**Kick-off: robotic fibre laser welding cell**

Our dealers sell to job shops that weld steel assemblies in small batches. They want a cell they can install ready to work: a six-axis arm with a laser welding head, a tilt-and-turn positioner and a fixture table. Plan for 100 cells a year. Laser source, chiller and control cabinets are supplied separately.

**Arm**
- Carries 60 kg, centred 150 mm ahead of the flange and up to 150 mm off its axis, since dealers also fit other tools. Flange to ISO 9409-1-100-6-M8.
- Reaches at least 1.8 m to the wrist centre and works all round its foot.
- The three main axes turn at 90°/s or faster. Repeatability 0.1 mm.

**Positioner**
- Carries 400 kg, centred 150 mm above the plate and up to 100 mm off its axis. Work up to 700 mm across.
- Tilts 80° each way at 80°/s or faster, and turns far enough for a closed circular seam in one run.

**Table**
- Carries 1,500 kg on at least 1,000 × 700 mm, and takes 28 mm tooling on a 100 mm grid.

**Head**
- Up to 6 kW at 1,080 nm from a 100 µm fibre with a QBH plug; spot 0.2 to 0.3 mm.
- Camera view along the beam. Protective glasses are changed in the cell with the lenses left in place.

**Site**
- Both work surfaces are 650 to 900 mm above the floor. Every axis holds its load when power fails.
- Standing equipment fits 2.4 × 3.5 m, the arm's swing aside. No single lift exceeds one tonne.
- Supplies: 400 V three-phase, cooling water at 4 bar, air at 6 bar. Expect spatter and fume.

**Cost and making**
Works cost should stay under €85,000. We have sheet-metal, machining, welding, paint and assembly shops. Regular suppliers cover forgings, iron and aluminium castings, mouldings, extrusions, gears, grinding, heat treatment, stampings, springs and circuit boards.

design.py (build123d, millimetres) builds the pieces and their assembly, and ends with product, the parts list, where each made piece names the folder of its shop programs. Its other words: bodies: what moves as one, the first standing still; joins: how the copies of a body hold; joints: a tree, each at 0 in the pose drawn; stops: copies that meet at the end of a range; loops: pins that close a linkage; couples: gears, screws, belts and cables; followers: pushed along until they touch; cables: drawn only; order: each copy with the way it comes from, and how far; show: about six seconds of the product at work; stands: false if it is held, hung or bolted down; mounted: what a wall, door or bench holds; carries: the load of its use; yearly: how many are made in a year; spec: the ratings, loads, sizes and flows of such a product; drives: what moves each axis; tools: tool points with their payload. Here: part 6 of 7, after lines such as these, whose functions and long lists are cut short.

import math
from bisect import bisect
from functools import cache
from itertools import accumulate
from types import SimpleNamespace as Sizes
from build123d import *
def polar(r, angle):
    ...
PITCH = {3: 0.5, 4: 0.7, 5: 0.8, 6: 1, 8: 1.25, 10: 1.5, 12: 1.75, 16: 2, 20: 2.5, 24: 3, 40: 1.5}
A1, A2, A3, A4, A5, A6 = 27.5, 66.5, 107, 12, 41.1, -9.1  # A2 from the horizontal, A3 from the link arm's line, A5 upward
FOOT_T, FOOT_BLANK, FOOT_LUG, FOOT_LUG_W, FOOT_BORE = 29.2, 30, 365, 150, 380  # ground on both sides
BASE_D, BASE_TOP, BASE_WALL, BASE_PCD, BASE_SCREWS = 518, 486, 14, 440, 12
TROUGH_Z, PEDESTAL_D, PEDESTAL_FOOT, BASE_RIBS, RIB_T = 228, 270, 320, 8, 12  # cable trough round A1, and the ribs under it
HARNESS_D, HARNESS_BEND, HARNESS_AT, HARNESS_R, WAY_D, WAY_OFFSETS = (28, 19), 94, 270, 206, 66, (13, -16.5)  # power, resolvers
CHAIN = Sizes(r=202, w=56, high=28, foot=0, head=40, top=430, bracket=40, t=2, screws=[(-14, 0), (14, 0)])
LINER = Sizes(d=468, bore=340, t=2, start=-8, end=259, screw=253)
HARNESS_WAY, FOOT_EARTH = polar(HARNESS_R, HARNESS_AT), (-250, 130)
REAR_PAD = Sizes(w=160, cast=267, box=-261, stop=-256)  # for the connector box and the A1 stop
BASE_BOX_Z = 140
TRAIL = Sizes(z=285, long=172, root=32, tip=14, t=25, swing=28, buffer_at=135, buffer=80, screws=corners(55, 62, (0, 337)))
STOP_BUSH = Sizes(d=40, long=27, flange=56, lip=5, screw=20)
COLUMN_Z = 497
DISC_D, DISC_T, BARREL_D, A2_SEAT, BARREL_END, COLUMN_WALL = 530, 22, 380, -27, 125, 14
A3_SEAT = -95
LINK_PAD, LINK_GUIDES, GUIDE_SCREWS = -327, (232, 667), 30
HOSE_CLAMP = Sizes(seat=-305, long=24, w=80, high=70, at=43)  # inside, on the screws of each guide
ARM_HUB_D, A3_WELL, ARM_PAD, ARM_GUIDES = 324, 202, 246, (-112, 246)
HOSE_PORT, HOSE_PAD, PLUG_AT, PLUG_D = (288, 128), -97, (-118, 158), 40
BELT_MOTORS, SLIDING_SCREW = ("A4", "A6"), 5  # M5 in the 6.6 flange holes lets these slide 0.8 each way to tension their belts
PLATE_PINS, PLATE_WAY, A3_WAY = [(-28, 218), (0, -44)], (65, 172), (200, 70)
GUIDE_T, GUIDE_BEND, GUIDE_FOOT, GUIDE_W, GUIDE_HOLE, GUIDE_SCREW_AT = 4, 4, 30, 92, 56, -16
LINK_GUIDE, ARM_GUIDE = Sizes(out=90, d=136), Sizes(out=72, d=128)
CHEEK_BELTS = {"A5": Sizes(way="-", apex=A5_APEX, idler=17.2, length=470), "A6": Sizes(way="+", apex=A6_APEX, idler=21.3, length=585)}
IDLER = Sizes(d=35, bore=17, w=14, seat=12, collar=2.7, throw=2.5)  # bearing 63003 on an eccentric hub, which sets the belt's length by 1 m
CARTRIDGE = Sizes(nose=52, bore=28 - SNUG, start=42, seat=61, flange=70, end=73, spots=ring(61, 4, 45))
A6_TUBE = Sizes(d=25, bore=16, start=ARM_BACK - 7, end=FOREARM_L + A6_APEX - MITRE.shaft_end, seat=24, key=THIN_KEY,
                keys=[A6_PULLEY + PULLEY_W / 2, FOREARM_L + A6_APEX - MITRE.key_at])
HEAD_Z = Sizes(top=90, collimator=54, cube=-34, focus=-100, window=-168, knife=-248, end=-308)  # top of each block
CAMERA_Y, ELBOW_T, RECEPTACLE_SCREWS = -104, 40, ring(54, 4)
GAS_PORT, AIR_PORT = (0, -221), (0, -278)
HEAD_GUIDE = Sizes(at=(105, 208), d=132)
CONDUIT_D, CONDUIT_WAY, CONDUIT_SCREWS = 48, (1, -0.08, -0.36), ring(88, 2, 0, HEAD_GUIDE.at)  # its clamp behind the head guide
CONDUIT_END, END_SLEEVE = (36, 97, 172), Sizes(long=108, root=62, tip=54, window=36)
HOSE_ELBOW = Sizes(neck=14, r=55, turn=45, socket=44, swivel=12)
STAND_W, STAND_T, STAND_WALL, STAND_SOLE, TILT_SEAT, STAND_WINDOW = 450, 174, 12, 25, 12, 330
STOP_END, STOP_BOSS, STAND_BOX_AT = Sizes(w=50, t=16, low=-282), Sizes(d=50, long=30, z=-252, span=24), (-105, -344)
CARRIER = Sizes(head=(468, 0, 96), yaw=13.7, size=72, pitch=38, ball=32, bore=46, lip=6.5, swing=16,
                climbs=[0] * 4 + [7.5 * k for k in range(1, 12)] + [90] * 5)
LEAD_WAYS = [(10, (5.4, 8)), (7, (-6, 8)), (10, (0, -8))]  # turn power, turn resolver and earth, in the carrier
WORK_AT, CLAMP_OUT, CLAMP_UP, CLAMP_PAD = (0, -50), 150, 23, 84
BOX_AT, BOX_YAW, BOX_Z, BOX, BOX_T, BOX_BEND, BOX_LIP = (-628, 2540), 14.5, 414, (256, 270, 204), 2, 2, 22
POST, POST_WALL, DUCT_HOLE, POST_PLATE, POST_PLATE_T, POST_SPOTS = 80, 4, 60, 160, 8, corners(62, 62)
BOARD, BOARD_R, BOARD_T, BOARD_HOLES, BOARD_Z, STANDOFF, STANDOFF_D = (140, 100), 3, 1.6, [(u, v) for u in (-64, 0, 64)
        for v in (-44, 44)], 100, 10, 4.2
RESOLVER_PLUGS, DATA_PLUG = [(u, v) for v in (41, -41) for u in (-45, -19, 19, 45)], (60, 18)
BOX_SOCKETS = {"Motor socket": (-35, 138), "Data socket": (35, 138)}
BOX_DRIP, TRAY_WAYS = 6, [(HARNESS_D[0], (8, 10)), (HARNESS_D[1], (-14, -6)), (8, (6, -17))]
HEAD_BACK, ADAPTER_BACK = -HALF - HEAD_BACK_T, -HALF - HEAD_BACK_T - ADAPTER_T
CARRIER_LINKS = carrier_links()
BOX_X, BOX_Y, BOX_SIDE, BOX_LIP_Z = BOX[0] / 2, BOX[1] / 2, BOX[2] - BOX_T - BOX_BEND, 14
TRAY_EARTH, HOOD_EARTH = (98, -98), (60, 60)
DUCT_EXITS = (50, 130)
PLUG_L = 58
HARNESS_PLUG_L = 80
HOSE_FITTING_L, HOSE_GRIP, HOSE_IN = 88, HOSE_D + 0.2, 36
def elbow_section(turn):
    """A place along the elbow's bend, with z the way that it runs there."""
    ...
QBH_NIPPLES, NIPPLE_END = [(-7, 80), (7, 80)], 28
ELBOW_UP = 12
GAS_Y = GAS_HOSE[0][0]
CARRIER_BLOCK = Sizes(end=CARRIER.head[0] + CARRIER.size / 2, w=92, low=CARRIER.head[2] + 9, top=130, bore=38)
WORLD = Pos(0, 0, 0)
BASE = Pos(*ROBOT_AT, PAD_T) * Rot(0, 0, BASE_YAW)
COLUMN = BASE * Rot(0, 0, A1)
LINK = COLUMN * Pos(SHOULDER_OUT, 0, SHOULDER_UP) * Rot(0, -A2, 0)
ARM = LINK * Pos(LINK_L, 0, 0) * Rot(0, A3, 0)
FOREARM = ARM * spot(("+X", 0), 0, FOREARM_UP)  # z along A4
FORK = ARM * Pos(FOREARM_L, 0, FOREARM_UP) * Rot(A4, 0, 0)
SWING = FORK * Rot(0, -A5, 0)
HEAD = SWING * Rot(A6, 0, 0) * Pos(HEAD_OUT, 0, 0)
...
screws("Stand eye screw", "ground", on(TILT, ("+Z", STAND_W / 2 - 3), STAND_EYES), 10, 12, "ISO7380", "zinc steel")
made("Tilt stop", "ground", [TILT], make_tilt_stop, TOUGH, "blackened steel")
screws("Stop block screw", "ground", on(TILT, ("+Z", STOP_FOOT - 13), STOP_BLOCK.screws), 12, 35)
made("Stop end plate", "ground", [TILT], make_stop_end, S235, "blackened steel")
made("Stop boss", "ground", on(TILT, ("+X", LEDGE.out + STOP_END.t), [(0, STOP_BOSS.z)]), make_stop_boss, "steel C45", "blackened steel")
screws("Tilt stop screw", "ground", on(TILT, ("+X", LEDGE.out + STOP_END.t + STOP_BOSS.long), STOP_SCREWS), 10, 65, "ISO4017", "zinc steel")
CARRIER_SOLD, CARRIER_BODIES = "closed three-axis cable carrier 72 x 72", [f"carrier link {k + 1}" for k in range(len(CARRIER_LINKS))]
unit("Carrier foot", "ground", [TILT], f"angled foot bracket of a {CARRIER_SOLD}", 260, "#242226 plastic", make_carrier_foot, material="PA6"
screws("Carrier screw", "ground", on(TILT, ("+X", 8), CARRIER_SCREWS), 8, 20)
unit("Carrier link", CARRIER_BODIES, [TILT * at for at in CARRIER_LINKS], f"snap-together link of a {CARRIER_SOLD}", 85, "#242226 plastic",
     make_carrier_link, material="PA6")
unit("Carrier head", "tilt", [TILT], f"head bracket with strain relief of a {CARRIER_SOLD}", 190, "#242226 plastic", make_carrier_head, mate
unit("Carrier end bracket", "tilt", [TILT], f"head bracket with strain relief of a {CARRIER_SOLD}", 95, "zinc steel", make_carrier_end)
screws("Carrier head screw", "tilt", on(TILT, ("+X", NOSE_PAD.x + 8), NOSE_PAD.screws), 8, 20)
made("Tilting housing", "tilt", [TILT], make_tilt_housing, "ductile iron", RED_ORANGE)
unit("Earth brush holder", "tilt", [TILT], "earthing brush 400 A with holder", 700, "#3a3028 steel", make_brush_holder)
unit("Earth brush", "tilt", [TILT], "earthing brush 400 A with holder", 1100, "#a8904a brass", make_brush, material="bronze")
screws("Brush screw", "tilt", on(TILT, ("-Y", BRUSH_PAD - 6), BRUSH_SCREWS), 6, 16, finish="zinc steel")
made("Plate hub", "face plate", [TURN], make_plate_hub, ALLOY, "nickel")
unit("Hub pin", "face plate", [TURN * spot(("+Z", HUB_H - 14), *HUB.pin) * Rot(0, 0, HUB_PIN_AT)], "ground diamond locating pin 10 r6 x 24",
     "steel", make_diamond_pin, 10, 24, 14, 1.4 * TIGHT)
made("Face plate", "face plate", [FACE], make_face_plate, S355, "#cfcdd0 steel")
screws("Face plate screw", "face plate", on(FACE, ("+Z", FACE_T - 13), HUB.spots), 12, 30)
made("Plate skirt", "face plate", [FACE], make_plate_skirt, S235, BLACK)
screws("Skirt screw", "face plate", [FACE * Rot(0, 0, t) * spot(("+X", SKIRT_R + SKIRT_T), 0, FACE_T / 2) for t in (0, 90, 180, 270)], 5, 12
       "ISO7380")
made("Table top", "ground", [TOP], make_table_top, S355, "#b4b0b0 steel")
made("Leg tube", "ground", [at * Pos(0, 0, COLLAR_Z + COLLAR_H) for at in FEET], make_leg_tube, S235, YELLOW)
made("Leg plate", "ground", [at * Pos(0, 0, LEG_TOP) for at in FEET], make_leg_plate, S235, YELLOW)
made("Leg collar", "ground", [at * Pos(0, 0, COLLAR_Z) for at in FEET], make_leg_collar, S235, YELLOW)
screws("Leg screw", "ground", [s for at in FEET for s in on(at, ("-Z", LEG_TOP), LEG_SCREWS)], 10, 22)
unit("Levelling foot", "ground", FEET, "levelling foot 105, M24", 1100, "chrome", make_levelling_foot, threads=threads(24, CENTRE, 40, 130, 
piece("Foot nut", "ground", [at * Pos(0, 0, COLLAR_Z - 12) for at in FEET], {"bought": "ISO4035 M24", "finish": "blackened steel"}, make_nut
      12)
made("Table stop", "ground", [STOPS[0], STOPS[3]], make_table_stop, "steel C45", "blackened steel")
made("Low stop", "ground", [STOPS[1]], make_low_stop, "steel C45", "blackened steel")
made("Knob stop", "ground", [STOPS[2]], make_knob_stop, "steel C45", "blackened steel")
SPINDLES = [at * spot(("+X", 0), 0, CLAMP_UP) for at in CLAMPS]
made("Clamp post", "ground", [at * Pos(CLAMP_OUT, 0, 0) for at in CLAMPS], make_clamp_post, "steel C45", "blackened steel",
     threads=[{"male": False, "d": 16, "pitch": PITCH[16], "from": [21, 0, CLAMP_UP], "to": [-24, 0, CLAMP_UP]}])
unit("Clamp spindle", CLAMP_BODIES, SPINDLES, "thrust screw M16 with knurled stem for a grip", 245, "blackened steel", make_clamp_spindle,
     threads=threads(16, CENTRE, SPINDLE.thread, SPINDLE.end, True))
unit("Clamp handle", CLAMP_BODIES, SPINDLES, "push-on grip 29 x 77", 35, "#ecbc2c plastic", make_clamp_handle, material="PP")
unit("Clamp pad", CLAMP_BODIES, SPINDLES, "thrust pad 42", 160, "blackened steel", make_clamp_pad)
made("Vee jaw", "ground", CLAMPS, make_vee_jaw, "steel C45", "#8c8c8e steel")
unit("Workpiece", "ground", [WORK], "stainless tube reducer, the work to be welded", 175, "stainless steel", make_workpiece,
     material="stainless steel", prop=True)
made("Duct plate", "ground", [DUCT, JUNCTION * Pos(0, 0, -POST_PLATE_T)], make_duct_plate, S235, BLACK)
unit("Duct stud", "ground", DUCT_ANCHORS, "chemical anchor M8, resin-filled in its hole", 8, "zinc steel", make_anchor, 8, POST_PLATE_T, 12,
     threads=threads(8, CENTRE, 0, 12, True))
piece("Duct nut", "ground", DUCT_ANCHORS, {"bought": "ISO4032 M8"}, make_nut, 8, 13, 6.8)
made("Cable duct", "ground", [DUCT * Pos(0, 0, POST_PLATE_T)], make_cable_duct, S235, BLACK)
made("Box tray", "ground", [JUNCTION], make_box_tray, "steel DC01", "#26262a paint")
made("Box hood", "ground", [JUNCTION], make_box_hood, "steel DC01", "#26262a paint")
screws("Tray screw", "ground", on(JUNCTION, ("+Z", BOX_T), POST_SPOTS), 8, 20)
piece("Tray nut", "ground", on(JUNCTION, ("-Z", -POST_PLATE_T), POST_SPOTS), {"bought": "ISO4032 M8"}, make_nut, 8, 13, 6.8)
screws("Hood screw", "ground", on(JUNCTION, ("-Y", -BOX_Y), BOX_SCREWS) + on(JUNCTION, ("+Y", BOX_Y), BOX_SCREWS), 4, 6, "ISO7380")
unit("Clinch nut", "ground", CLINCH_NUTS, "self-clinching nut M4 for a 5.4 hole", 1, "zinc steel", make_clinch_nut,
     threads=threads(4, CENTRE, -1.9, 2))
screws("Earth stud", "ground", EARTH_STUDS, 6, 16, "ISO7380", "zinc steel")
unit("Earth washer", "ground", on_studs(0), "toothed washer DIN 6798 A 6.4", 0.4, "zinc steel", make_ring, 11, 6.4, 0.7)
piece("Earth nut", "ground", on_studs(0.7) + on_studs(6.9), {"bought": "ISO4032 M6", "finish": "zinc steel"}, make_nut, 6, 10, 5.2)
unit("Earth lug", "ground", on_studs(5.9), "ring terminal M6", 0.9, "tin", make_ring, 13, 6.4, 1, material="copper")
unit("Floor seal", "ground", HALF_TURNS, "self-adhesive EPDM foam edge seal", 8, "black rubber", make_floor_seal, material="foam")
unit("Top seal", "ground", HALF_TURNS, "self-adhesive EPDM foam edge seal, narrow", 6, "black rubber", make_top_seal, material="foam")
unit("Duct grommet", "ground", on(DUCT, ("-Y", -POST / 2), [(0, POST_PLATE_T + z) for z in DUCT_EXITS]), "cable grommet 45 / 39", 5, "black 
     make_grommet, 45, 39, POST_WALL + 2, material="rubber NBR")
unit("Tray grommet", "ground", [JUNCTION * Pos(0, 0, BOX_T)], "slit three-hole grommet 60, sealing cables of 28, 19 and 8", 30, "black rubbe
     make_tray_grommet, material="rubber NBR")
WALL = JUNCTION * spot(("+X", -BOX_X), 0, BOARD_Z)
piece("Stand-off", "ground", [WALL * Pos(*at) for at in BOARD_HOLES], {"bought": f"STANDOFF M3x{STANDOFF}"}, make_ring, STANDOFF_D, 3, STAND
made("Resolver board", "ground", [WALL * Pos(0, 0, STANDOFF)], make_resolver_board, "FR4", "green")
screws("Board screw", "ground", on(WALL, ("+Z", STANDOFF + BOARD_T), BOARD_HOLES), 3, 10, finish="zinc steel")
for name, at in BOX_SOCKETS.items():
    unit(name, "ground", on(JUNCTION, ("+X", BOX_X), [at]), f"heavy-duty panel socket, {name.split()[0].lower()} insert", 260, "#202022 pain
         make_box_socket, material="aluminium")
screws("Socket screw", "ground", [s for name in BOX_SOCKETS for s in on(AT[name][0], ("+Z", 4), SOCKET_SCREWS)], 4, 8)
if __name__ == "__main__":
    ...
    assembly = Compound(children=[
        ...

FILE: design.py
        *placed("Thin key"),  # Thin key
        *placed("Square key"),  # Square key
        *placed("A4 pulley"),  # A4 pulley
        *placed("A6 pulley"),  # A6 pulley
        *placed("Motor pulley"),  # Motor pulley
        *placed("Pulley screw"),  # Pulley screw
        *placed("Cheek pulley"),  # Cheek pulley
        *placed("A4 motor belt"),  # A4 motor belt
        *placed("A6 motor belt"),  # A6 motor belt
        *placed("A5 cheek belt"),  # A5 cheek belt
        *placed("A5 cheek cover"),  # A5 cheek cover
        *placed("A6 cheek belt"),  # A6 cheek belt
        *placed("A6 cheek cover"),  # A6 cheek cover
        *placed("Idler hub"),  # Idler hub
        *placed("Idler bearing inner ring"),  # Idler bearing inner ring
        *placed("Idler bearing outer ring"),  # Idler bearing outer ring
        *placed("Idler screw"),  # Idler screw
        *placed("Cheek screw"),  # Cheek screw
        *placed("Cheek cap"),  # Cheek cap
        *placed("Cap screw"),  # Cap screw
        *placed("Gear cover"),  # Gear cover
        *placed("Gear cover screw"),  # Gear cover screw
        *placed("Wrist buffer"),  # Wrist buffer
        *placed("Wrist buffer screw"),  # Wrist buffer screw
        *placed("Oil plug"),  # Oil plug
        *placed("Head adapter"),  # Head adapter
        *placed("Head plate"),  # Head plate
        *placed("Fibre block"),  # Fibre block
        *placed("Collimator block"),  # Collimator block
        *placed("Splitter cube"),  # Splitter cube
        *placed("Focus block"),  # Focus block
        *placed("Window block"),  # Window block
        *placed("Camera elbow"),  # Camera elbow
        *placed("Air knife"),  # Air knife
        *placed("Jet plate"),  # Jet plate
        *placed("Head spacer"),  # Head spacer
        *placed("Flange pin"),  # Flange pin
        *placed("Adapter screw"),  # Adapter screw
        *placed("Head screw"),  # Head screw
        *placed("Upper tie screw"),  # Upper tie screw
        *placed("Lower tie screw"),  # Lower tie screw
        *placed("Block pin"),  # Block pin
        *placed("Block diamond pin"),  # Block diamond pin
        *placed("Head pin"),  # Head pin
        *placed("Head diamond pin"),  # Head diamond pin
        *placed("Jet screw"),  # Jet screw
        *placed("Front screw"),  # Front screw
        *placed("Cube cover"),  # Cube cover
        *placed("Beam combiner"),  # Beam combiner
        *placed("Glass drawer"),  # Glass drawer
        *placed("Cover glass"),  # Cover glass
        *placed("Glass O-ring"),  # Glass O-ring
        *placed("Drawer screw"),  # Drawer screw
        *placed("Cube screw"),  # Cube screw
        *placed("Collimating lens"),  # Collimating lens
        *placed("Focusing lens"),  # Focusing lens
        *placed("Lens ring"),  # Lens ring
        *placed("Fibre receptacle"),  # Fibre receptacle
        *placed("Lock ring"),  # Lock ring
        *placed("Fibre plug"),  # Fibre plug
        *placed("Fibre boot"),  # Fibre boot
        *placed("Receptacle screw"),  # Receptacle screw
        *placed("Long elbow screw"),  # Long elbow screw
        *placed("Elbow screw"),  # Elbow screw
        *placed("Fold mirror"),  # Fold mirror
        *placed("Camera lens"),  # Camera lens
        *placed("Camera"),  # Camera
        *placed("Water plug"),  # Water plug
        *placed("Push-in fitting"),  # Push-in fitting
        *placed("Knife screw"),  # Knife screw
        *placed("Splash plate"),  # Splash plate
        *placed("Splash screw"),  # Splash screw
        *placed("Gas valve"),  # Gas valve
        *placed("Gas hose"),  # Gas hose
        *placed("Gas nozzle"),  # Gas nozzle
        *placed("Head guide"),  # Head guide
        *placed("Head guide screw"),  # Head guide screw
        *placed("Conduit clamp"),  # Conduit clamp
        *placed("Conduit clamp screw"),  # Conduit clamp screw
        *placed("Conduit sleeve"),  # Conduit sleeve
        *placed("Positioner stand"),  # Positioner stand
        *placed("Stand cover"),  # Stand cover
        *placed("Stand cover screw"),  # Stand cover screw
        *placed("Connector box"),  # Connector box
        *placed("Connector box screw"),  # Connector box screw
        *placed("Stand eye screw"),  # Stand eye screw
        *placed("Tilt stop"),  # Tilt stop
        *placed("Stop block screw"),  # Stop block screw
        *placed("Stop end plate"),  # Stop end plate
        *placed("Stop boss"),  # Stop boss
        *placed("Tilt stop screw"),  # Tilt stop screw
        *placed("Carrier foot"),  # Carrier foot
        *placed("Carrier screw"),  # Carrier screw
        *placed("Carrier link"),  # Carrier link
        *placed("Carrier head"),  # Carrier head
        *placed("Carrier end bracket"),  # Carrier end bracket
        *placed("Carrier head screw"),  # Carrier head screw
        *placed("Tilting housing"),  # Tilting housing
        *placed("Earth brush holder"),  # Earth brush holder
        *placed("Earth brush"),  # Earth brush
        *placed("Brush screw"),  # Brush screw
        *placed("Plate hub"),  # Plate hub
        *placed("Hub pin"),  # Hub pin
        *placed("Face plate"),  # Face plate
        *placed("Face plate screw"),  # Face plate screw
        *placed("Plate skirt"),  # Plate skirt
        *placed("Skirt screw"),  # Skirt screw
        *placed("Table top"),  # Table top
        *placed("Leg tube"),  # Leg tube
        *placed("Leg plate"),  # Leg plate
        *placed("Leg collar"),  # Leg collar
        *placed("Leg screw"),  # Leg screw
        *placed("Levelling foot"),  # Levelling foot
        *placed("Foot nut"),  # Foot nut
        *placed("Table stop"),  # Table stop
        *placed("Low stop"),  # Low stop
        *placed("Knob stop"),  # Knob stop
        *placed("Clamp post"),  # Clamp post
        *placed("Clamp spindle"),  # Clamp spindle
        *placed("Clamp handle"),  # Clamp handle
        *placed("Clamp pad"),  # Clamp pad
        *placed("Vee jaw"),  # Vee jaw
        *placed("Workpiece"),  # Workpiece
        *placed("Duct plate"),  # Duct plate
        *placed("Duct stud"),  # Duct stud
        *placed("Duct nut"),  # Duct nut
        *placed("Cable duct"),  # Cable duct
        *placed("Box tray"),  # Box tray
        *placed("Box hood"),  # Box hood
        *placed("Tray screw"),  # Tray screw
        *placed("Tray nut"),  # Tray nut
        *placed("Hood screw"),  # Hood screw
        *placed("Clinch nut"),  # Clinch nut
        *placed("Earth stud"),  # Earth stud
        *placed("Earth washer"),  # Earth washer
        *placed("Earth nut"),  # Earth nut
        *placed("Earth lug"),  # Earth lug
        *placed("Floor seal"),  # Floor seal
        *placed("Top seal"),  # Top seal
        *placed("Duct grommet"),  # Duct grommet
        *placed("Tray grommet"),  # Tray grommet
        *placed("Stand-off"),  # Stand-off
        *placed("Resolver board"),  # Resolver board
        *placed("Board screw"),  # Board screw
        *placed("Motor socket"),  # Motor socket
        *placed("Data socket"),  # Data socket
        *placed("Socket screw"),  # Socket screw
    ])


# ================================================================ Joints and drives
def xyz(v):
    return [round(c, 4) for c in v]


def way(frame, *v):
    return xyz((frame * Pos(*v)).position - frame.position)


X, Y, Z = (1, 0, 0), (0, 1, 0), (0, 0, 1)
BACK, NEAR, DOWN = (-1, 0, 0), (0, -1, 0), (0, 0, -1)


def hinge(name, fixed, moves, frame, axis=Z, span=None, pose=0):
    limits = {"range": [round(v - pose, 1) for v in span]} if span else {}
    return {"name": name, "type": "hinge", "on": fixed, "moves": moves, "at": xyz(frame.position), "axis": way(frame, *axis), **limits}


# The controller limits the ranges, and keeps the arm off table and positioner; buffers stand just past those of A1, A2, A3, A5 and Tilt
# A4 and A6 are held to what the process conduit allows; the controller also limits their sum to 180 degrees each way
# Tilt: 400 kg with its centre 200 above the plate and the positioner's own parts ask 2590 N m at 90 degrees; 18 N m x 189 x 0.8 gives 2720
AXES = {  # on, moves, frame, axis, range, pose; rated and peak torque, speed
    "A1": ("ground", "column", COLUMN * Pos(0, 0, COLUMN_Z), Z, (-185, 185), A1, 2500, 6000, 128),
    "A2": ("column", "link arm", LINK * Pos(0, A2_SEAT, 0), NEAR, (-35, 135), A2, 3800, 8500, 102),
    "A3": ("link arm", "arm", ARM * Pos(0, A3_SEAT, 0), Y, (-120, 158), A3, 1400, 3300, 128),
    "A4": ("arm", "fork", SEAT["A4"], Z, (-180, 180), A4, 250, 550, 260),
    "A5": ("fork", "swing", SWING, NEAR, (-119, 119), A5, 250, 550, 245),
    "A6": ("swing", "flange", SEAT["A6"], Z, (-180, 180), A6, 130, 300, 322),
    "Tilt": ("ground", "tilt", SEAT["Tilt"], Z, (-90, 90), 0, 2600, 5200, 95),
    "Turn": ("tilt", "face plate", SEAT["Turn"], Z, (-190, 190), 0, 750, 1800, 125)}
JOINTS = [hinge(name, *row[:6]) for name, row in AXES.items()]
JOINTS += [hinge(f"{axis} rotor", row[5], f"{axis} rotor", MOTOR_AT[axis]) for axis, row in MAIN_JOINTS.items()]
JOINTS += [hinge(f"{axis} rotor", "arm", f"{axis} rotor", MOTOR_AT[axis]) for axis in BELT_MOTORS]
JOINTS += [hinge(name, fixed, name, frame) for name, fixed, frame in (
    ("A4 tube", "arm", SEAT["A4"]), ("A5 input", "fork", SEAT["A5"]), ("A6 input", "swing", SEAT["A6"]),
    *((name, fixed, at * Pos(0, 0, CARTRIDGE.seat)) for (name, at), fixed in zip(CROSS.items(), CROSS_ON)),
    ("A6 tube", "fork", along(A6_TUBE.end)), ("A5 shaft", "fork", along(A6_TUBE.end)),
    *((f"{axis} idler", "fork", at * Pos(0, 0, IDLER.collar + IDLER.w / 2)) for axis, at in zip(CHEEK_BELTS, IDLERS)))]
JOINTS += [{**hinge(name, fixed, name, TILT * at, Z, (-CARRIER.swing, CARRIER.swing)), "type": "ball"}
           for name, fixed, at in zip(CARRIER_BODIES, ["ground", *CARRIER_BODIES], CARRIER_LINKS)]
# The last link sits on the head's ball and spigot
LOOPS = [{"between": [CARRIER_BODIES[-1], "tilt"], "type": "ball", "at": xyz((TILT * Pos(CARRIER.head) * Pos(0, 0, z)).position), "axis": Z}
         for z in (0, -30)]
CLAMP_TURNS = 6.5  # until the pad meets the post
STOPS_MET = [{"joint": f"clamp {k}", "at": CLAMP_TURNS * 360, "between": [f"Clamp pad-{k}", f"Clamp post-{k}"]} for k in (1, 2)]
JOINTS += [{**hinge(f"clamp {k}", "ground", f"clamp {k}", at * Pos(0, 0, CLAMP_OUT), Z, (0, CLAMP_TURNS * 360)), "type": "screw", "pitch": PITCH[16]}
           for k, at in enumerate(SPINDLES, 1)]
JOINTS += [hinge("trailing stop", "ground", "trailing stop", TRAIL_BUSHES[0] * Pos(0, 0, STOP_BUSH.long / 2), Z, (0, 2 * TRAIL.swing))]
STOPS_MET += [{"joint": "trailing stop", "at": at, "between": ["Trailing stop-1", f"Ring buffer-{k}"]} for k, at in ((1, 0), (2, 2 * TRAIL.swing))]
FOLLOWERS = [{"joint": "trailing stop", "between": ["Trailing stop-1", "Stop post-1"], "pushed": True}]
REDUCER_INPUT = {**{axis: f"{axis} rotor" for axis in MAIN_JOINTS}, "A4": "A4 tube", "A5": "A5 input", "A6": "A6 input"}
COUPLES = [{"follows": body, "drive": axis, "ratio": -RATIO[axis],
            "between": [f"{axis} reducer input-1", f"{axis} reducer {'case' if axis == 'A5' else 'output'}-1"], "unit": True}
           for axis, body in REDUCER_INPUT.items()]
# Turning A4 also turns the motors of A5 and A6, and A5 that of A6, which the controller makes up for;
# each chain here follows its own axis alone
COUPLES += [
    {"follows": "A4 rotor", "drive": "A4 tube", "between": ["Motor pulley-1", "A4 pulley-1"], "belt": "A4 motor belt-1"},
    {"follows": "A5 cross", "drive": "A5 input", "between": ["Cheek pulley-1", "Cheek pulley-4"], "belt": "A5 cheek belt-1"},
    {"follows": "A5 shaft", "drive": "A5 cross", "ratio": 1, "between": ["Shaft mitre gear-1", "Mitre gear-1"]},
    {"follows": "A6 centre", "drive": "A6 input", "ratio": -1, "between": ["Mitre gear-3", "Mitre gear-4"]},
    {"follows": "A6 cross", "drive": "A6 centre", "between": ["Cheek pulley-2", "Cheek pulley-3"], "belt": "A6 cheek belt-1"},
    {"follows": "A6 tube", "drive": "A6 cross", "ratio": 1, "between": ["Tube mitre gear-1", "Mitre gear-2"]},
    {"follows": "A6 rotor", "drive": "A6 tube", "between": ["Motor pulley-2", "A6 pulley-1"], "belt": "A6 motor belt-1"},
    *({"follows": f"{axis} idler", "drive": f"{axis} cross", "between": [f"Idler bearing outer ring-{k}", f"Cheek pulley-{k}"],
       "belt": f"{axis} cheek belt-1", "crossed": True}
      for k, axis in enumerate(CHEEK_BELTS, 1))]
DRIVES = [{"joint": axis, "by": [f"{axis} motor-1", f"{axis} motor rotor-1"], "rated": rated, "peak": peak, "speed": speed, "brake": True,
           **({"with": "A4"} if axis in ("A5", "A6") else {})} for axis, (*_, rated, peak, speed) in AXES.items()]

# ================================================================ Joins
def copies(*names):
    """Every copy of a piece's name; a copy's name stands for itself."""
    return [c for n in names for c in ([f"{n}-{k + 1}" for k in range(len(AT[n]))] if n in AT else [n])]


def numbered(name, *numbers):
    return [f"{name}-{k}" for k in numbers]


def paired(how, some, others):
    """Joins copy to copy, or all to one."""
    some, others = (copies(*([v] if isinstance(v, str) else v)) for v in (some, others))
    return [[a, others[k * len(others) // len(some)], how] for k, a in enumerate(some)]


JOINS = [join for how, pairs in {
    "weld": [("Side beam", "Beam flange"), ("Beam end", "Side beam"), ("Leg tube", "Leg plate"), ("Leg tube", "Leg collar"),
             ("Duct plate", "Cable duct")],
    "glue": [("Beam combiner", "Cube cover"), ("Fold mirror", "Camera elbow"), ("Guard tube", "Guard bush"),
             (["Floor seal", "Top seal"], "Box tray"),
             # The anchors' resin also fills the holes that they pass, but it is the floor that holds them
             (numbered("Anchor stud", *range(1, 7)), "Floor pad"), (numbered("Anchor stud", *range(7, 11)), "Positioner stand"),
             ("Duct stud", "Duct plate-1")],
    "snap": [("Snap ring", "A6 drive tube")],
    "rests": [(["Table stop", "Low stop", "Knob stop", "Clamp post", "Vee jaw", "Workpiece"], "Table top")],
    "press": [("Foot pin", "Floor pad-1"), (["Base pin", "Base diamond pin"], "Foot plate"),
              ("Diamond pin", "Floor pad-2"), ("Ring buffer", numbered("Stop bush", 2, 3)), ("Hub pin", "Plate hub"),
              ("Conduit sleeve", "Head guide"),
              ("Guard bush", "Arm housing"), ("Port plug", "Motor plate"), ("Centring sleeve", "Wrist fork"), ("Cheek pin", "Wrist fork"),
              ("Sleeve seal", "Centring sleeve"), ("Tip bearing outer ring", "Gear cover"), ("Tip bearing inner ring", "A5 drive shaft"),
              *((pin, ["Collimator block", "Splitter cube", "Focus block", "Window block"]) for pin in ("Block pin", "Block diamond pin")),
              *((pin, ["Splitter cube", "Head adapter"]) for pin in ("Head pin", "Head diamond pin")),
              ("Plate pin", "Arm housing"), ("Flange pin", "Tool flange"), ("Belt plug", "Arm housing"),
              ("Harness grommet", ["Base", "Rotating column"]), ("Arm grommet", "Arm housing"),
              ("Plate grommet", "Motor plate"),
              ("Duct grommet", "Cable duct"), ("Tray grommet", "Box tray"), ("Clinch nut", "Box tray"), ("Stand-off", "Box tray"),
              ("Clamp handle", "Clamp spindle"), ("Steady bush", "A5 drive shaft"),
              ("Clamp pad", "Clamp spindle"),  # it swivels on a snap ring
              ("Large needle bearing", "A4 drive tube"), ("Needle bearing", "A6 drive tube"),
              ("Tube bearing inner ring", "A6 drive tube"), ("Cheek bearing inner ring", "Bearing cartridge-3"),  # push fits, size on size
              ("Tube bearing outer ring", ["Motor plate", "Wrist fork"]),
              ("Cross bearing inner ring", numbered("Cross shaft", 1, 2, 3)), ("Cross bearing outer ring", "Bearing cartridge"),
              ("Cheek bearing outer ring", "Wrist fork"),
              # Wheels and pulleys carry their torque by keys; the mesh thrusts each gear against its shoulder or shim
              ("Mitre gear", [*numbered("Cross shaft", 1, 2, 3), "A6 reducer input"]), ("Tube mitre gear", "A6 drive tube"),
              ("Shaft mitre gear", "A5 drive shaft"),
              ("Tube seal", "Wrist fork"), ("Cross seal", "Bearing cartridge"), ("Idler bearing inner ring", "Idler hub"),
              ("A4 pulley", "A4 drive tube"), ("A6 pulley", "A6 drive tube"), ("Motor pulley", ["A4 motor rotor", "A6 motor rotor"]),
              ("Cheek pulley", "Cross shaft"),
              ("Shaft seal", "A6 drive tube"), ("Cross shaft-4", "A5 reducer input"), ("Sealing cap", "A6 reducer output")],
}.items() for pair in pairs for join in paired(how, *pair)]


# ================================================================ Order of assembly
def put(names, frame=WORLD, *moves):
    """A step; moves lead from the place outward, in the frame."""
    names = copies(*([names] if isinstance(names, str) else names))
    if len(moves) == 1:
        return {"put": names, "from": xyz(Vector(way(frame, *moves[0])).normalized()), "travel": round(Vector(moves[0]).length)}
    return {"put": names, **({"path": [way(frame, *m) for m in moves]} if moves else {})}


def fitted(*names, travel=150):
    """Steps for pieces that go in along their own axis, as screws do."""
    steps = {}
    for name in names:
        for copy in copies(name):
            at = AT[copy.rsplit("-", 1)[0]][int(copy.rsplit("-", 1)[1]) - 1]
            steps.setdefault((name, tuple(way(at, *Z))), []).append(copy)
    return [{"put": some, "from": list(axis), "travel": travel} for (_, axis), some in steps.items()]


def group(name, steps, frame=WORLD, *moves):
    return [{"group": name, "steps": steps}, put("@" + name, frame, *moves)]


def gearbox(axis):
    return [f"{axis} reducer {part}" for part in ("case", "output", "input")]


def servo(axis):
    return [f"{axis} motor", f"{axis} motor rotor"]


def rings(name, *numbers):
    return [c for part in ("inner", "outer") for c in numbered(f"{name} {part} ring", *numbers)]


def fit_reducer(axis):
    return [*fitted(f"{axis} O-ring"), put(gearbox(axis), SEAT[axis], (0, 0, 200)), *fitted(f"{axis} case screw")]


def fit_motor(axis):
    return [put(servo(axis), MOTOR_AT[axis], (0, 0, -400)), *fitted(f"{axis} motor screw", travel=400), *fitted(f"{axis} motor plug", travel=30)]


def fit_key(copy, *then):
    name, k = copy.rsplit("-", 1)
    return put(copy, AT[name][int(k) - 1], *(((4, 0, 0), *then) if then else [(40, 0, 0)]))


def fit_belts(*names):
    # Endless belts are looped slack over their pulleys, and then tensioned
    return {"put": copies(*names), "in_place": "wound"}


def fit_cartridge(k):
    at = CROSS_SHAFTS[k - 1]
    steps = [put(f"Cross shaft-{k}"), put(rings("Cross bearing", 2 * k - 1), at, (0, 0, -50)), put(f"Gear shim-{k}", at, (0, 0, -50)),
             put(f"Bearing cartridge-{k}", at, (0, 0, 70)), put(f"Cross seal-{k}", at, (0, 0, 50)),
             put(rings("Cross bearing", 2 * k), at, (0, 0, 50)),
             fit_key(f"Square key-{2 * k - 1}"), fit_key(f"Square key-{2 * k}"), put(f"Mitre gear-{k}", at, (0, 0, -50))]
    return [*group(f"cartridge {k}", steps, at, (0, 0, 120)), *fitted(*numbered("Cartridge screw", *range(4 * k - 3, 4 * k + 1)))]


def fit_leg(k):
    steps = [put(f"Leg collar-{k}"), put(f"Leg tube-{k}", WORLD, (0, 0, 30)), put(f"Leg plate-{k}", WORLD, (0, 0, 30))]
    return [put(f"Levelling foot-{k}", WORLD, (0, 0, 200)), put(f"Foot nut-{k}", WORLD, (0, 0, 100)), *group(f"leg {k}", steps, WORLD, (0, 0, 100))]


def fit_clamp(k):
    at = SPINDLES[k - 1]
    steps = [put(f"Clamp post-{k}"), put(f"Clamp spindle-{k}", at, (0, 0, 120)), put(f"Clamp handle-{k}", at, (0, 0, 90)),
             put(f"Clamp pad-{k}", at, (0, 0, -40))]
    return group(f"clamp {k}", steps, WORLD, (0, 0, 230))


UP = (0, 0, 200)
BASE_STEPS = [put("Base"), *fitted("Harness grommet-1", "Base connector box", "Base box screw"),
              *fitted("Trough liner", "Chain foot bracket", *numbered("Chain screw", 1, 2, 5), travel=300), put("Stop plate", BASE, (-60, 0, 0)),
              *fitted("Stop plate screw", "Trailing stop"), *fitted("Stop bush-1"),
              *(step for k in (1, 2) for step in group(f"A1 buffer {k}", [put(f"Stop bush-{k + 1}"), put(f"Ring buffer-{k}", BASE, (40, 0, 0))],
                                                       BASE, (-60, 0, 0))), *fitted("Stop bush screw")]
# The pads are pinned and bolted under the foot first; the robot is set down on them, and the anchors are drilled and set through their holes
FOOT_STEPS = [put("Foot plate"), *fitted("Foot earth screw", "Base pin", "Base diamond pin"),
              *(step for k, pin in ((1, "Foot pin"), (2, "Diamond pin"))
                for step in group(f"pad {k}", [put(f"Floor pad-{k}"), *fitted(pin)], BASE, (0, 0, -60))),
              put("Floor pad-3", BASE, (0, 0, -60)), *fitted("Foot bolt")]


def fit_anchors(*numbers):
    return fitted(*(copy for part in ("stud", "washer", "nut") for copy in numbered(f"Anchor {part}", *numbers)), travel=100)


# Column, then column and base, hang from three eye bolts in the column while they are screwed from below
COLUMN_STEPS = [
    *group("column", [put("Rotating column"), put("Harness grommet-2", WORLD, (0, 0, -60)), *fitted("Stop post", "Stop post screw"), *fit_reducer("A1"),
                      *fitted("Chain head bracket", *numbered("Chain screw", 3, 4)),
                      *group("base", BASE_STEPS, BASE, (0, 0, -200)), *fitted("A1 output screw", travel=500),
                      *group("foot", FOOT_STEPS, BASE, (0, 0, -60)), *fitted("Base screw")], WORLD, UP),
    *fit_anchors(*range(1, 7)), *fitted("Power plug", "Resolver plug", "Hand hole cover", "Hand hole screw", "Hose elbow", travel=40),
    *fit_motor("A1"), *fit_reducer("A2"),
    *group("side beam", [put("Beam flange"), *fitted("Side beam", "Beam end", "Beam catch", "Catch screw")], BEAM, UP),
    *fitted("Beam screw", travel=600)]

LINK_STEPS = [
    *group("link arm", [put("Link arm"), *fitted("Stop buffer-1", "Stop buffer-2"), put("Hose clamp-1", LINK, (0, 30, 0), (-200, 0, 0), (0, -120, 0)),
                        put("Hose clamp-2", LINK, (0, 40, 0), (200, 0, 0), (0, -120, 0)), *fitted("Link guide", "Link guide screw", travel=80)],
           LINK, (0, -200, 0)), *fitted("A2 output screw", travel=300),
    *fit_motor("A2"),
    *group("arm", [put("Arm housing"), *fit_reducer("A3"), *fitted("Stop buffer-3", "Stop buffer-4", "Hose fitting", "Belt plug", "Arm grommet")],
           ARM, (0, 200, 0)),
    *fitted("A3 output screw", travel=250), *fit_motor("A3")]
FRONT, REAR = (0, 0, 400), (0, 0, -950)
# The wrist drive is built on its plate on the bench, where each belt goes on with its motor's pulley and is tensioned in plain view;
# it slides into the forearm, and the A4 tube into its spline, by hand
DRIVE_STEPS = [
    put("Motor plate"), put(rings("Tube bearing", 1), FOREARM, (0, 0, 30)), *fitted("Plate grommet", "Port plug"),
    *(step for axis in BELT_MOTORS
      for step in (put(servo(axis), FOREARM, (0, 0, -150)), *fitted(f"{axis} motor washer", f"{axis} motor screw", travel=220))),
    *group("inner shafts", [put("A5 drive shaft"), put("Steady bush", FOREARM, REAR), put("A6 drive tube", FOREARM, (0, 0, 950)),
                            put("Needle bearing-1", FOREARM, (0, 0, -80)), put("Needle bearing-2", FOREARM, (0, 0, 120)),
                            put("Shaft seal", FOREARM, (0, 0, 120)), fit_key("Thin key-2"), put("A6 pulley", FOREARM, (0, 0, -100)),
                            *fitted("Pulley screw-2", travel=30), put("Tube shim", FOREARM, (0, 0, -100))], FOREARM, (0, 0, 100)),
    put("Motor pulley-2", FOREARM, (0, 0, 60)), *fitted("Pulley screw-4", travel=30), fit_belts("A6 motor belt"),
    put("Thrust bearing", FOREARM, (0, 0, 950)),
    *group("A4 tube", [put("A4 drive tube"), fit_key("Thin key-1"), put("Large needle bearing", FOREARM, (0, 0, -40)),
                       put("A4 pulley", FOREARM, (0, 0, -40)), *fitted("Pulley screw-1", travel=30)], FOREARM, (0, 0, 950)),
    put("Motor pulley-1", FOREARM, (0, 0, 60)), *fitted("Pulley screw-3", travel=30), fit_belts("A4 motor belt"),
    put("Snap ring-1", FOREARM, (0, 0, 80))]
FOREARM_STEPS = [
    *group("guard", [put("Guard bush"), put("Guard tube", FOREARM, (0, 0, -40))], FOREARM, (0, 0, 650)),
    put("Wrist housing", FOREARM, FRONT), put(gearbox("A4"), FOREARM, FRONT), *fitted("A4 case screw"),
    *group("fork", [put("Wrist fork"), put(rings("Tube bearing", 2), FOREARM, (0, 0, -40)), put("Bearing retainer", FOREARM, (0, 0, -40))], FOREARM, FRONT),
    *fitted("A4 output screw", travel=400), *fitted("Plate pin"), *group("wrist drive", DRIVE_STEPS, FOREARM, REAR), *fitted("Plate screw", travel=220),
    put("Snap ring-2", FOREARM, FRONT), put("Tube seal", FOREARM, FRONT),  # over a fitting sleeve, which covers the tube's key seat and shoulder
    fit_key("Thin key-3", FRONT), put("Tube mitre gear", FOREARM, FRONT), fit_key("Square key-9", FRONT), put("Shaft mitre gear", FOREARM, FRONT),
    put("Tip shim", FOREARM, FRONT),
    *group("A5 motor", [put(servo("A5")), put("Shaft shim", FOREARM, (0, 0, 50))], FOREARM, (0, 0, -400)), *fit_motor("A5")[1:],
    *fitted("A4 motor plug", "A6 motor plug", travel=30)]
WRIST_STEPS = [
    *fit_cartridge(1), *fit_cartridge(2), put("Cover O-ring", FOREARM, (0, 0, 260)),
    *group("gear cover", [put("Gear cover"), put(rings("Tip bearing", 1), FOREARM, (0, 0, -30))], FOREARM, (0, 0, 260)),
    *fitted("Gear cover screw", "Wrist buffer", "Wrist buffer screw", "Oil plug-1", "Oil plug-2", travel=220),
    *group("swing", [put("Swing body"),
                     *group("A6 reducer", [put(gearbox("A6")), put("Mitre gear-4", SWING, (-50, 0, 0)), *fitted("Sealing cap", travel=30)], SWING, (150, 0, 0)),
                     *fitted("A6 case screw"),
                     put(gearbox("A5"), SEAT["A5"], (0, 0, 60)), *fitted("A5 case screw", "Oil plug-3", "Oil plug-4")], FORK, (200, 0, 0)),
    *fitted("Centring sleeve", "Cheek pin", "A5 output screw"), *fit_cartridge(3), put(rings("Cheek bearing", 1), FORK, (0, 60, 0)),
    *fitted("Bearing washer", "Bearing screw"), *group("A5 input", [put("Cross shaft-4"), fit_key("Square key-7")], FORK, (0, -100, 0)),
    put("Sleeve seal", FORK, (0, -60, 0)), fit_key("Square key-8", (0, 0, 40)),
    put(numbered("Cheek pulley", 1, 4), FORK, (0, -60, 0)), put(numbered("Cheek pulley", 2, 3), FORK, (0, 60, 0)),
    fit_belts("A5 cheek belt", "A6 cheek belt"),
    *(step for k, at in enumerate(IDLERS, 1)
      for step in group(f"idler {k}", [put(f"Idler hub-{k}"), put(rings("Idler bearing", k), at, (0, 0, 30))], at, (0, 0, 50))),
    *fitted("Idler screw"),
    *fitted("A5 cheek cover", "A6 cheek cover", "Cheek screw", "Cheek cap", "Cap screw", "Tool flange", "A6 output screw", "Flange pin",
            "Head spacer", "Arm guide", "Guide screw", travel=80)]
OUT, RISE, SINK = (150, 0, 0), (0, 0, 100), (0, 0, -100)
pins = lambda kind, k: (f"{kind} pin-{k}", f"{kind} diamond pin-{k}")
HEAD_STEPS = [
    *group("adapter", [put("Head adapter"), put("Head guide", HEAD, (-30, 0, 0)), *fitted("Head guide screw", *pins("Head", 2)),
                       put("Conduit clamp", HEAD, (-30, 0, 0)), *fitted("Conduit clamp screw", "Conduit sleeve")], HEAD, OUT),
    *fitted("Adapter screw"),
    *group("head", [
        put("Splitter cube"), *group("combiner", [put("Cube cover"), put("Beam combiner", HEAD, (-30, 0, 0))], HEAD, OUT),
        *fitted("Cube screw", "Water plug-2", *pins("Head", 1), *pins("Block", 2)),
        *group("collimator", [put("Collimator block"), *fitted("Water plug-1", *pins("Block", 1), "Collimating lens", "Lens ring-1")],
               HEAD, RISE), put("Fibre block", HEAD, RISE), *fitted("Upper tie screw"),
        *group("focus", [put("Focus block"), *fitted(*pins("Block", 3))], HEAD, SINK),
        *group("window", [put("Window block"), *fitted(*pins("Block", 4), "Focusing lens", "Lens ring-2")], HEAD, SINK),
        *fitted("Lower tie screw", travel=180),
        put("Air knife", HEAD, SINK), *fitted("Knife screw"), put("Jet plate", HEAD, (60, 0, 0)), *fitted("Jet screw"),
        put("Splash plate", HEAD, SINK), *fitted("Splash screw"),
        *(step for k in (1, 2) for step in group(f"drawer {k}", [put(f"Glass drawer-{k}"), *fitted(f"Cover glass-{k}", f"Glass O-ring-{2 * k - 1}"),
                                                                put(f"Glass O-ring-{2 * k}", HEAD, SINK)], HEAD, OUT)),
        *fitted("Drawer screw"),
        put("Head plate", HEAD, (-50, 0, 0)), *fitted(*numbered("Head screw", 5, 6, 7, 8))], HEAD, OUT),
    *fitted(*numbered("Head screw", 1, 2, 3, 4)),
    *group("camera", [put("Camera elbow"), put("Fold mirror", HEAD, (0, -30, -30)), *fitted("Camera lens", "Camera")], HEAD, (0, -100, 0)),
    *fitted("Long elbow screw", "Elbow screw", "Front screw", "Push-in fitting"),
    put(["Fibre receptacle", "Lock ring", "Fibre plug", "Fibre boot"], HEAD, RISE), *fitted("Receptacle screw"),
    put(["Gas valve", "Gas hose", "Gas nozzle"], HEAD, (0, 100, 0))]
POSITIONER_STEPS = [
    put("Positioner stand", WORLD, UP), *fit_anchors(7, 8, 9, 10),
    *fit_reducer("Tilt"), *fit_motor("Tilt"), *fitted("Stand cover", "Stand cover screw"),
    put("Connector box", TILT, (-100, 0, 0)), *fitted("Connector box screw"),
    put("Tilt stop", TILT, (90, 0, 0)), *fitted("Stop block screw", travel=60), put("Stop end plate", TILT, (60, 0, 0)),
    *fitted("Stop boss", "Tilt stop screw", "Stand eye screw", travel=85),
    *group("tilting housing", [put("Tilting housing"), *fitted("Stop buffer-5", "Stop buffer-6")], TILT, OUT),
    *fitted("Tilt output screw", travel=420), *fitted("Turn O-ring"),
    *group("turn drive", [put(gearbox("Turn")), *fit_motor("Turn")[:2]], TILT, (0, 0, 450)), *fitted("Turn case screw"),
    *fitted("Turn motor plug", travel=30),
    *fitted("Plate hub", "Turn output screw", "Hub pin", travel=180), put(["Earth brush holder", "Earth brush"], TILT, (0, -100, 0)),
    *fitted("Brush screw"),
    *fitted("Face plate", "Face plate screw", "Plate skirt", "Skirt screw", travel=180),
    put("Carrier foot", TILT, OUT), *fitted("Carrier screw", travel=70), put(["Carrier head", "Carrier end bracket"], TILT, OUT),
    *fitted("Carrier head screw", travel=90), *({"put": [link], "in_place": "opened"} for link in copies("Carrier link"))]
TABLE_STEPS = [*(step for k in (1, 2, 3, 4) for step in fit_leg(k)), put("Table top", WORLD, (0, 0, 60)), *fitted("Leg screw", travel=60),
               *fitted("Table stop", "Low stop", "Knob stop", travel=120),
               *fit_clamp(1), *fit_clamp(2), *fitted("Vee jaw", "Workpiece", travel=90)]
earth_point = lambda k: (f"Earth stud-{k}", f"Earth washer-{k}", f"Earth nut-{k}", f"Earth lug-{k}", f"Earth nut-{k + 2}")
BOX_STEPS = [
    *fitted("Duct stud", travel=40), *group("duct", [put("Duct plate-1"), *fitted("Cable duct", "Duct plate-2", "Duct grommet")], WORLD, UP),
    *(put(f"Duct nut-{k}", JUNCTION, (0, 0, 20), (3 * x, 3 * y, 0)) for k, (x, y) in enumerate(POST_SPOTS, 1)),
    *group("tray", [put("Box tray"), put("Stand-off", WALL, (0, 0, -30)), *fitted("Clinch nut", *earth_point(1), travel=20),
                    put("Floor seal-1", JUNCTION, (0, 30, 0)), put("Floor seal-2", JUNCTION, (0, -30, 0)), *fitted("Top seal", travel=30),
                    *fitted(*BOX_SOCKETS, "Socket screw")], WORLD, UP), *fitted("Tray screw", "Tray grommet", travel=230),
    *(put(f"Tray nut-{k}", JUNCTION, (0, 0, -20), (3 * x, 3 * y, 0)) for k, (x, y) in enumerate(POST_SPOTS, 1)),
    put("Resolver board", WALL, (0, 0, 30), (0, 220, 0)), *fitted("Board screw", travel=60),
    *group("hood", [put("Box hood"), *fitted(*earth_point(2), travel=20)], WORLD, (0, 0, 230)), *fitted("Hood screw")]


# ================================================================ Cables and hoses
def cable(d, finish, *runs):
    """runs: (body, frame, points); a point's fourth entry sets the cable's way there, which else follows its neighbours."""
    stops = [(body, (frame * Pos(*p[:3])).position, p[3:] and Vector(way(frame, *p[3]))) for body, frame, *points in runs for p in points]
    chords = [b[1] - a[1] for a, b in zip(stops, stops[1:])]
    ways = [a.normalized() * b.length + b.normalized() * a.length for a, b in zip([chords[0], *chords], [*chords, chords[-1]])]
    return {"d": d, "finish": finish, "through": [[body, xyz(at), xyz((given or free).normalized())] for (body, at, given), free in zip(stops, ways)]}


def plug(axis, k):
    """The end of a lead in a motor's power plug (0) or resolver plug (1)."""
    return MAIN_JOINTS[axis][5] if axis in MAIN_JOINTS else "arm", SOCKETS[axis][k], (0, 0, PLUG_L, DOWN)


LOOP_AT = 154  # where the energy chain turns back in the trough round A1
# Each lead's size and place in the chain, outward and toward the loop's middle; the thickest bend at 7.7 diameters
CHAIN_LEADS = [[(12, 18, -3.5), (12, 6, -3.5), (10, -5, -4.5), (7, -13.5, -6), (7, -20.5, -6), (7, 20, 6.5)],
               [(7, 12, 6.5), (7, 4, 6.5), (7, -4, 5), (5, -10, 3), (5, -15, 3), (5, -20, 3)]]
CHAIN_FLOOR, BUNDLE_AT = TROUGH_Z + LINER.t + CHAIN.high / 2 + 0.5, (13, -14)


def round_a1(r, angle, z, climb=0):
    u, v = polar(r, angle)
    ahead, up = polar(1, climb)
    return u, v, z, (-v / r * ahead, u / r * ahead, up)


def bundle_ends(k):
    """Where a harness is tied in the chain's foot and head."""
    r = CHAIN.r + BUNDLE_AT[k]
    return ("ground", BASE, round_a1(r, CHAIN.foot - 4, CHAIN_FLOOR + 5.5)), ("column", COLUMN, round_a1(r, CHAIN.head - 4, CHAIN.top, 180))


def in_chain(out=0, up=0):
    """Along the trough's floor, round the rolling loop and back under the column."""
    r, middle = CHAIN.r + out, (CHAIN.top + CHAIN_FLOOR) / 2
    lying = [round_a1(r, t, CHAIN_FLOOR + up) for t in range(CHAIN.foot + 22, LOOP_AT - 15, 28)]
    rolling = [round_a1(r, LOOP_AT + math.degrees(u / CHAIN.r), middle + v, t + 90) for t in range(-90, 91, 18)
               for u, v in [polar(middle - CHAIN_FLOOR - up, t)]]
    return ("ground", BASE, *lying, *rolling), ("column", COLUMN, *(round_a1(r, CHAIN.head + t, CHAIN.top - up, 180) for t in (56, 22)))


def into_trough(k):
    """From the base's box up into the trough, and over to the chain's foot."""
    r, bend, deck = HARNESS_R + WAY_OFFSETS[k], HARNESS_BEND, TROUGH_Z - BASE_WALL / 2
    inner = HARNESS_R + WAY_OFFSETS[0] - bend
    rise = r - inner
    below = [(REAR_PAD.box - 40, 0, deck - rise, X), (-inner, 0, deck - rise, X),
             *((u - inner, v - inner, deck - rise, (v, -u, 0)) for u, v in (polar(inner, 45), polar(inner, 0))),
             *((0, -inner - u, deck + v, (0, v, u)) for u, v in [polar(rise, -45)])]
    arch = [round_a1(r, HARNESS_AT + math.degrees((bend + u) / r), deck + v, t - 90) for t in range(162, 89, -18) for u, v in [polar(bend, t)]]
    return ("ground", BASE, *below), gripped(0, k), ("ground", BASE, *arch), bundle_ends(k)[0]


def into_column(k):
    low, high, bend = CHAIN.r + BUNDLE_AT[k], HARNESS_R + WAY_OFFSETS[k], HARNESS_BEND
    climb = [round_a1(r, math.degrees((bend + u) / r), COLUMN_Z + 27 + v, t - 90) for t in range(270, 181, -18) for u, v in [polar(bend, t)]
             for r in [high + (low - high) * (t - 180) / 130]]
    return bundle_ends(k)[1], ("column", COLUMN, climb[0], *(p[:3] for p in climb[1:])), gripped(1, k)


def gripped(grommet, k):
    """A harness's place in the grommet of the base (0) or the column (1)."""
    return ("ground", "column")[grommet], HARNESS_CLAMPS[grommet], (WAY_OFFSETS[k], 0, 0, Z)


def elbow(k, way=Y):
    """The end of a tube in its fitting."""
    return "flange", FITTINGS[k], (0, -20, ELBOW_UP, way)


def nipple(k):
    x, z = QBH_NIPPLES[k]
    return "flange", HEAD, (x, NIPPLE_END, HEAD_Z.top + z, NEAR)


def in_tray(k):
    return "ground", JUNCTION, (*TRAY_WAYS[k][1], -1, DOWN)


def in_plug(k):
    return "ground", HARNESS_PLUGS[k], (0, 0, HARNESS_PLUG_L, DOWN)


def carried(k):
    """A lead's way from the stand through the carrier's links, and out of its head."""
    at, top = LEAD_WAYS[k][1], CARRIER_BLOCK.top - CARRIER.head[2]
    return [("ground", TILT * CARRIER_LINKS[0], (*at, -50, Z)),
            *((name, TILT * link, (*at, CARRIER.pitch / 2, Z)) for name, link in zip(CARRIER_BODIES, CARRIER_LINKS)),
            ("tilt", TILT * Pos(CARRIER.head) * Rot(0, 0, CARRIER.yaw), (*at, top, Z))]


def in_elbow(k):
    """A bundle's way through the column's elbow, into the arm hose."""
    h, side = HOSE_ELBOW, (-6.5, 9.5)[k]
    return [("column", ELBOW_AT, (0, side, -50, Z)), *(("column", ELBOW_AT * elbow_section(t), (0, side, 0, Z)) for t in (0, h.turn / 2, h.turn)),
            ("column", ELBOW_AT * elbow_section(h.turn), (0, side, h.socket, Z))]


SHEATH, POWER, SIGNAL, EARTH = "#141416 rubber", "#1c1c1e rubber", "#2a2a2c rubber", "#8fb030 plastic"
TUBING, QBH_TUBING = "#2f7fd6 plastic", "#8f93a8 plastic"
LINK_EYES, ARM_EYES = [(x, LINK_PAD - LINK_GUIDE.out, 0) for x in LINK_GUIDES], [(x, 0, ARM_PAD + ARM_GUIDE.out) for x in ARM_GUIDES]
BRANCH, POWER_SPLICE, SIGNAL_SPLICE = (-50, 104, 203), (216, 4, 570), (190, 6, 580)
LOWER_RING = COLUMN * Plane((328, -332, 698), z_dir=(0.53, -0.15, 0.8)).location
FITTING_SEAT = (HOSE_PORT[0], HOSE_PAD - HOSE_FITTING_L + HOSE_IN, HOSE_PORT[1], Y)
HOSE_RUN = [("column", LOWER_RING, (0, 0, 0, Z)), ("link arm", LINK, (119, -288, -2, (1, 0.51, 0.23))),
            *(("link arm", at, (0, 0, HOSE_CLAMP.at, X)) for at in HOSE_CLAMPS), ("link arm", LINK, (756, -280, 8, (1, -0.48, 0.02))),
            ("arm", ARM, (78, -374, 64, (1, -0.35, 0.72)), (200, -353, 125, (1, 0.69, 0.29)),
             (HOSE_PORT[0], HOSE_PAD - HOSE_FITTING_L, HOSE_PORT[1], Y), FITTING_SEAT)]
BOX_SPLICE, POSITIONER_SPLICE = (-14, -6, 20), (-4, -14, 36)
ARM_SPLICE, WRIST_SPLICE = (HOSE_PORT[0], -62, HOSE_PORT[1]), (-206, *PLATE_WAY)
PLUG_TOP, IN_BOX = STANDOFF + BOARD_T + 7, (-STAND_T - 46, *STAND_BOX_AT, X)
OUTLET = (*CONDUIT_END, (1, -0.2, -0.8))
CABLES = [
    # The process conduit is clamped at the head alone: as the wrist turns it slides through the four guides and draws on its slack on the floor.
    # With it fitted, the controller keeps A4, A6 and their sum within half a turn of centre
    cable(CONDUIT_D, SHEATH,
          ("ground", WORLD, (-880, 1900, 25), (-800, 1641, 37), (-690, 1442, 131), (-630, 1383, 320), (-619, 1339, 539)),
          ("column", COLUMN, (315, -381, 819)),
          ("link arm", LINK, LINK_EYES[0], (450, -421, -1), LINK_EYES[1], (803, -395, 26)),
          ("arm", ARM, (-129, -312, 27), (-223, -206, 81), (-256, -107, 169), (-211, -35, 261), ARM_EYES[0], (70, 2, 327), ARM_EYES[1],
           (423, 7, 302), (630, 80, 303)),
          ("flange", HEAD, (-218, 106, 225), (ADAPTER_BACK - GUIDE_T / 2, *HEAD_GUIDE.at, CONDUIT_WAY), (*CONDUIT_END, CONDUIT_WAY))),
    # The fibre rides in the conduit up to 230 short of the clamp; its bow of radius 100 is longer than the way by conduit and head, so it is never pulled
    cable(6, "#8a8578 plastic",  # fibre
          ("flange", HEAD, (0, 0, HEAD_Z.top + 170, Z), (-27, 13, 333), (-93, 44, 364), (-158, 73, 335), (-197, 90, 282), (-245, 103, 240),
           (-300, 108, 224, BACK))),
    cable(6, TUBING, ("flange", HEAD, OUTLET, (45, 84, 143), (32, 72, 121), (16, 55, 87)), elbow(0)),  # water to the collimator
    cable(6, TUBING, elbow(1, NEAR), elbow(2)),  # water on to the cube
    cable(6, TUBING, elbow(3, NEAR), elbow(4)),  # water on to the focusing lens
    cable(6, TUBING, elbow(5, NEAR),  # water back, round the front of the head
          ("flange", HEAD, (28, -47, -164), (48, -27, -153), (47, 20, -161), (38, 48, -148), (32, 58, -100), (36, 60, 50), (48, 74, 106),
           (55, 93, 142), (*CONDUIT_END, (-1, 0.2, 0.8)))),
    cable(6, QBH_TUBING, ("flange", HEAD, (*BRANCH, (1, -0.6, 0)), (-29, 71, 202), (-18, 58, 187)), nipple(0)),  # water to the fibre plug
    cable(6, QBH_TUBING, ("flange", HEAD, (*BRANCH, (1, -0.6, 0)), (-24, 72, 207), (-1, 60, 190)), nipple(1)),  # water back from it
    cable(6, TUBING, ("flange", HEAD, OUTLET, (51, 82, 142), (18, 76, 101), (-9, 58, 58), (-7, 51, -31), (0, 46, -109),
                      (GAS_PORT[0], GAS_Y, GAS_PORT[1] + 26, DOWN))),  # shielding gas
    cable(6, TUBING, ("flange", HEAD, OUTLET, (46, 90, 142), (21, 75, 112), (-19, 55, 60), (-24, 46, -60), (-33, 46, -169), (-58, 42, -230),
                      (-49, 36, -266)), elbow(6)),  # air for the cross jet
    cable(5, "#77797c plastic", ("flange", HEAD, (0, CAMERA_Y, HEAD_Z.cube + 133, Z), (-9, -88, 151), (-32, -19, 188), (-34, 44, 196),
                                 (-43, 80, 198), BRANCH)),  # camera line
    cable(HARNESS_D[0], POWER,  # power line from the junction box to the base
          ("ground", JUNCTION, (BOX_X - 14, *BOX_SOCKETS["Motor socket"], (-1, 0.35, -0.15)), (41, -15, 102)), in_tray(0),
          ("ground", JUNCTION, (8, 19, -149), (1, -5, -326), (0, -POST / 2, POST_PLATE_T + DUCT_EXITS[0] - BOX_Z, (0, -1, -0.55)), (20, -200, -380)),
          in_plug(0)),
    cable(HARNESS_D[1], SIGNAL,  # resolver line from the junction box to the base
          ("ground", JUNCTION, (*BOX_SPLICE, DOWN)), in_tray(1),
          ("ground", JUNCTION, (-23, 7, -118), (-14, 9, -228), (-4, -POST / 2, POST_PLATE_T + DUCT_EXITS[1] - BOX_Z, (0, -1, -0.4)), (10, -220, -290)),
          in_plug(1)),
    # One made-up harness runs from the base's box to the motor plugs; it is sleeved where it lies still, and its leads only fan out at the breakouts
    cable(HARNESS_D[0], POWER, *into_trough(0)), cable(HARNESS_D[0], POWER, *into_column(0), ("column", COLUMN, POWER_SPLICE)),  # six power leads
    cable(HARNESS_D[1], SIGNAL, *into_trough(1)), cable(HARNESS_D[1], SIGNAL, *into_column(1), ("column", COLUMN, SIGNAL_SPLICE)),  # six resolver leads
    *(cable(d, finish, bundle_ends(k)[0], *in_chain(out, up), bundle_ends(k)[1])  # the same, singly, in the energy chain
      for k, finish in enumerate((POWER, SIGNAL)) for d, out, up in CHAIN_LEADS[k]),
    cable(CHAIN.high, "#242226 plastic",
          ("ground", BASE, round_a1(CHAIN.r, CHAIN.foot, CHAIN_FLOOR + 5.5)), *in_chain(), ("column", COLUMN, round_a1(CHAIN.r, CHAIN.head, CHAIN.top, 180))),
    cable(4, EARTH, ("ground", BASE, (REAR_PAD.box - 30, 58, BASE_BOX_Z - 40, Y), (-280, 105, 75), (*FOOT_EARTH, FOOT_T + 7, DOWN))),  # earth of the foot
    cable(4, EARTH,  # earth of the tray
          ("ground", JUNCTION, (BOX_X - 14, *BOX_SOCKETS["Motor socket"], BACK), (76, -65, 105), (84, -90, 49),
           (TRAY_EARTH[0] - 8, TRAY_EARTH[1], 9, DOWN))),
    cable(4, EARTH,  # earth of the hood
          ("ground", JUNCTION, (TRAY_EARTH[0], TRAY_EARTH[1] + 8, 9, Z), (96, -70, 50), (87, 9, 32), (73, 61, 39), (64, 90, 48),
           (HOOD_EARTH[0], BOX_Y - 9, HOOD_EARTH[1] - 8, Y))),
    cable(8, SIGNAL,  # resolver line to the positioner
          ("ground", JUNCTION, (*POSITIONER_SPLICE, (0.3, -0.1, -1))), in_tray(2),
          ("ground", JUNCTION, (12, -17, -128), (13, -10, -240), (11, -POST / 2, POST_PLATE_T + DUCT_EXITS[1] - BOX_Z, (0, -1, -0.4)), (-50, -155, -363)),
          ("ground", WORLD, (-761, 2197, 10), (-980, 1962, 11), (-1239, 1759, 5), (-1385, 1350, 8), (-1462, 1020, 6), (-1480, 830, 13)),
          ("ground", TILT, (-STAND_T - 30, STAND_BOX_AT[0] + 63, STAND_BOX_AT[1], NEAR))),
    cable(6, SIGNAL, ("ground", JUNCTION, (BOX_X - 14, *BOX_SOCKETS["Data socket"], BACK), (0, 54, 122)),
          ("ground", WALL, (*DATA_PLUG, PLUG_TOP, DOWN))),  # 24 V and RS-485
    cable(12, POWER, ("column", COLUMN, POWER_SPLICE, (154, 69, 637), (103, 121, 690), (5, 165, 743), (-107, 148, 763)), plug("A1", 0)),  # A1 power
    cable(12, POWER, ("column", COLUMN, POWER_SPLICE, (157, 58, 653), (107, 110, 723), (86, 174, 838), (173, 231, 945)), plug("A2", 0)),  # A2 power
    cable(7, SIGNAL, ("column", COLUMN, SIGNAL_SPLICE, (158, 85, 635), (102, 135, 693), (-1, 169, 786), (-107, 145, 820)), plug("A1", 1)),  # A1 resolver
    cable(7, SIGNAL, ("column", COLUMN, SIGNAL_SPLICE, (157, 79, 656), (102, 124, 726), (84, 195, 840), (172, 288, 948)), plug("A2", 1)),  # A2 resolver
    *(cable(d, finish, ("column", COLUMN, splice), *in_elbow(k), *HOSE_RUN, ("arm", ARM, (*ARM_SPLICE, Y)))
      for k, (d, finish, splice) in enumerate(((18, POWER, POWER_SPLICE), (12, SIGNAL, SIGNAL_SPLICE)))),
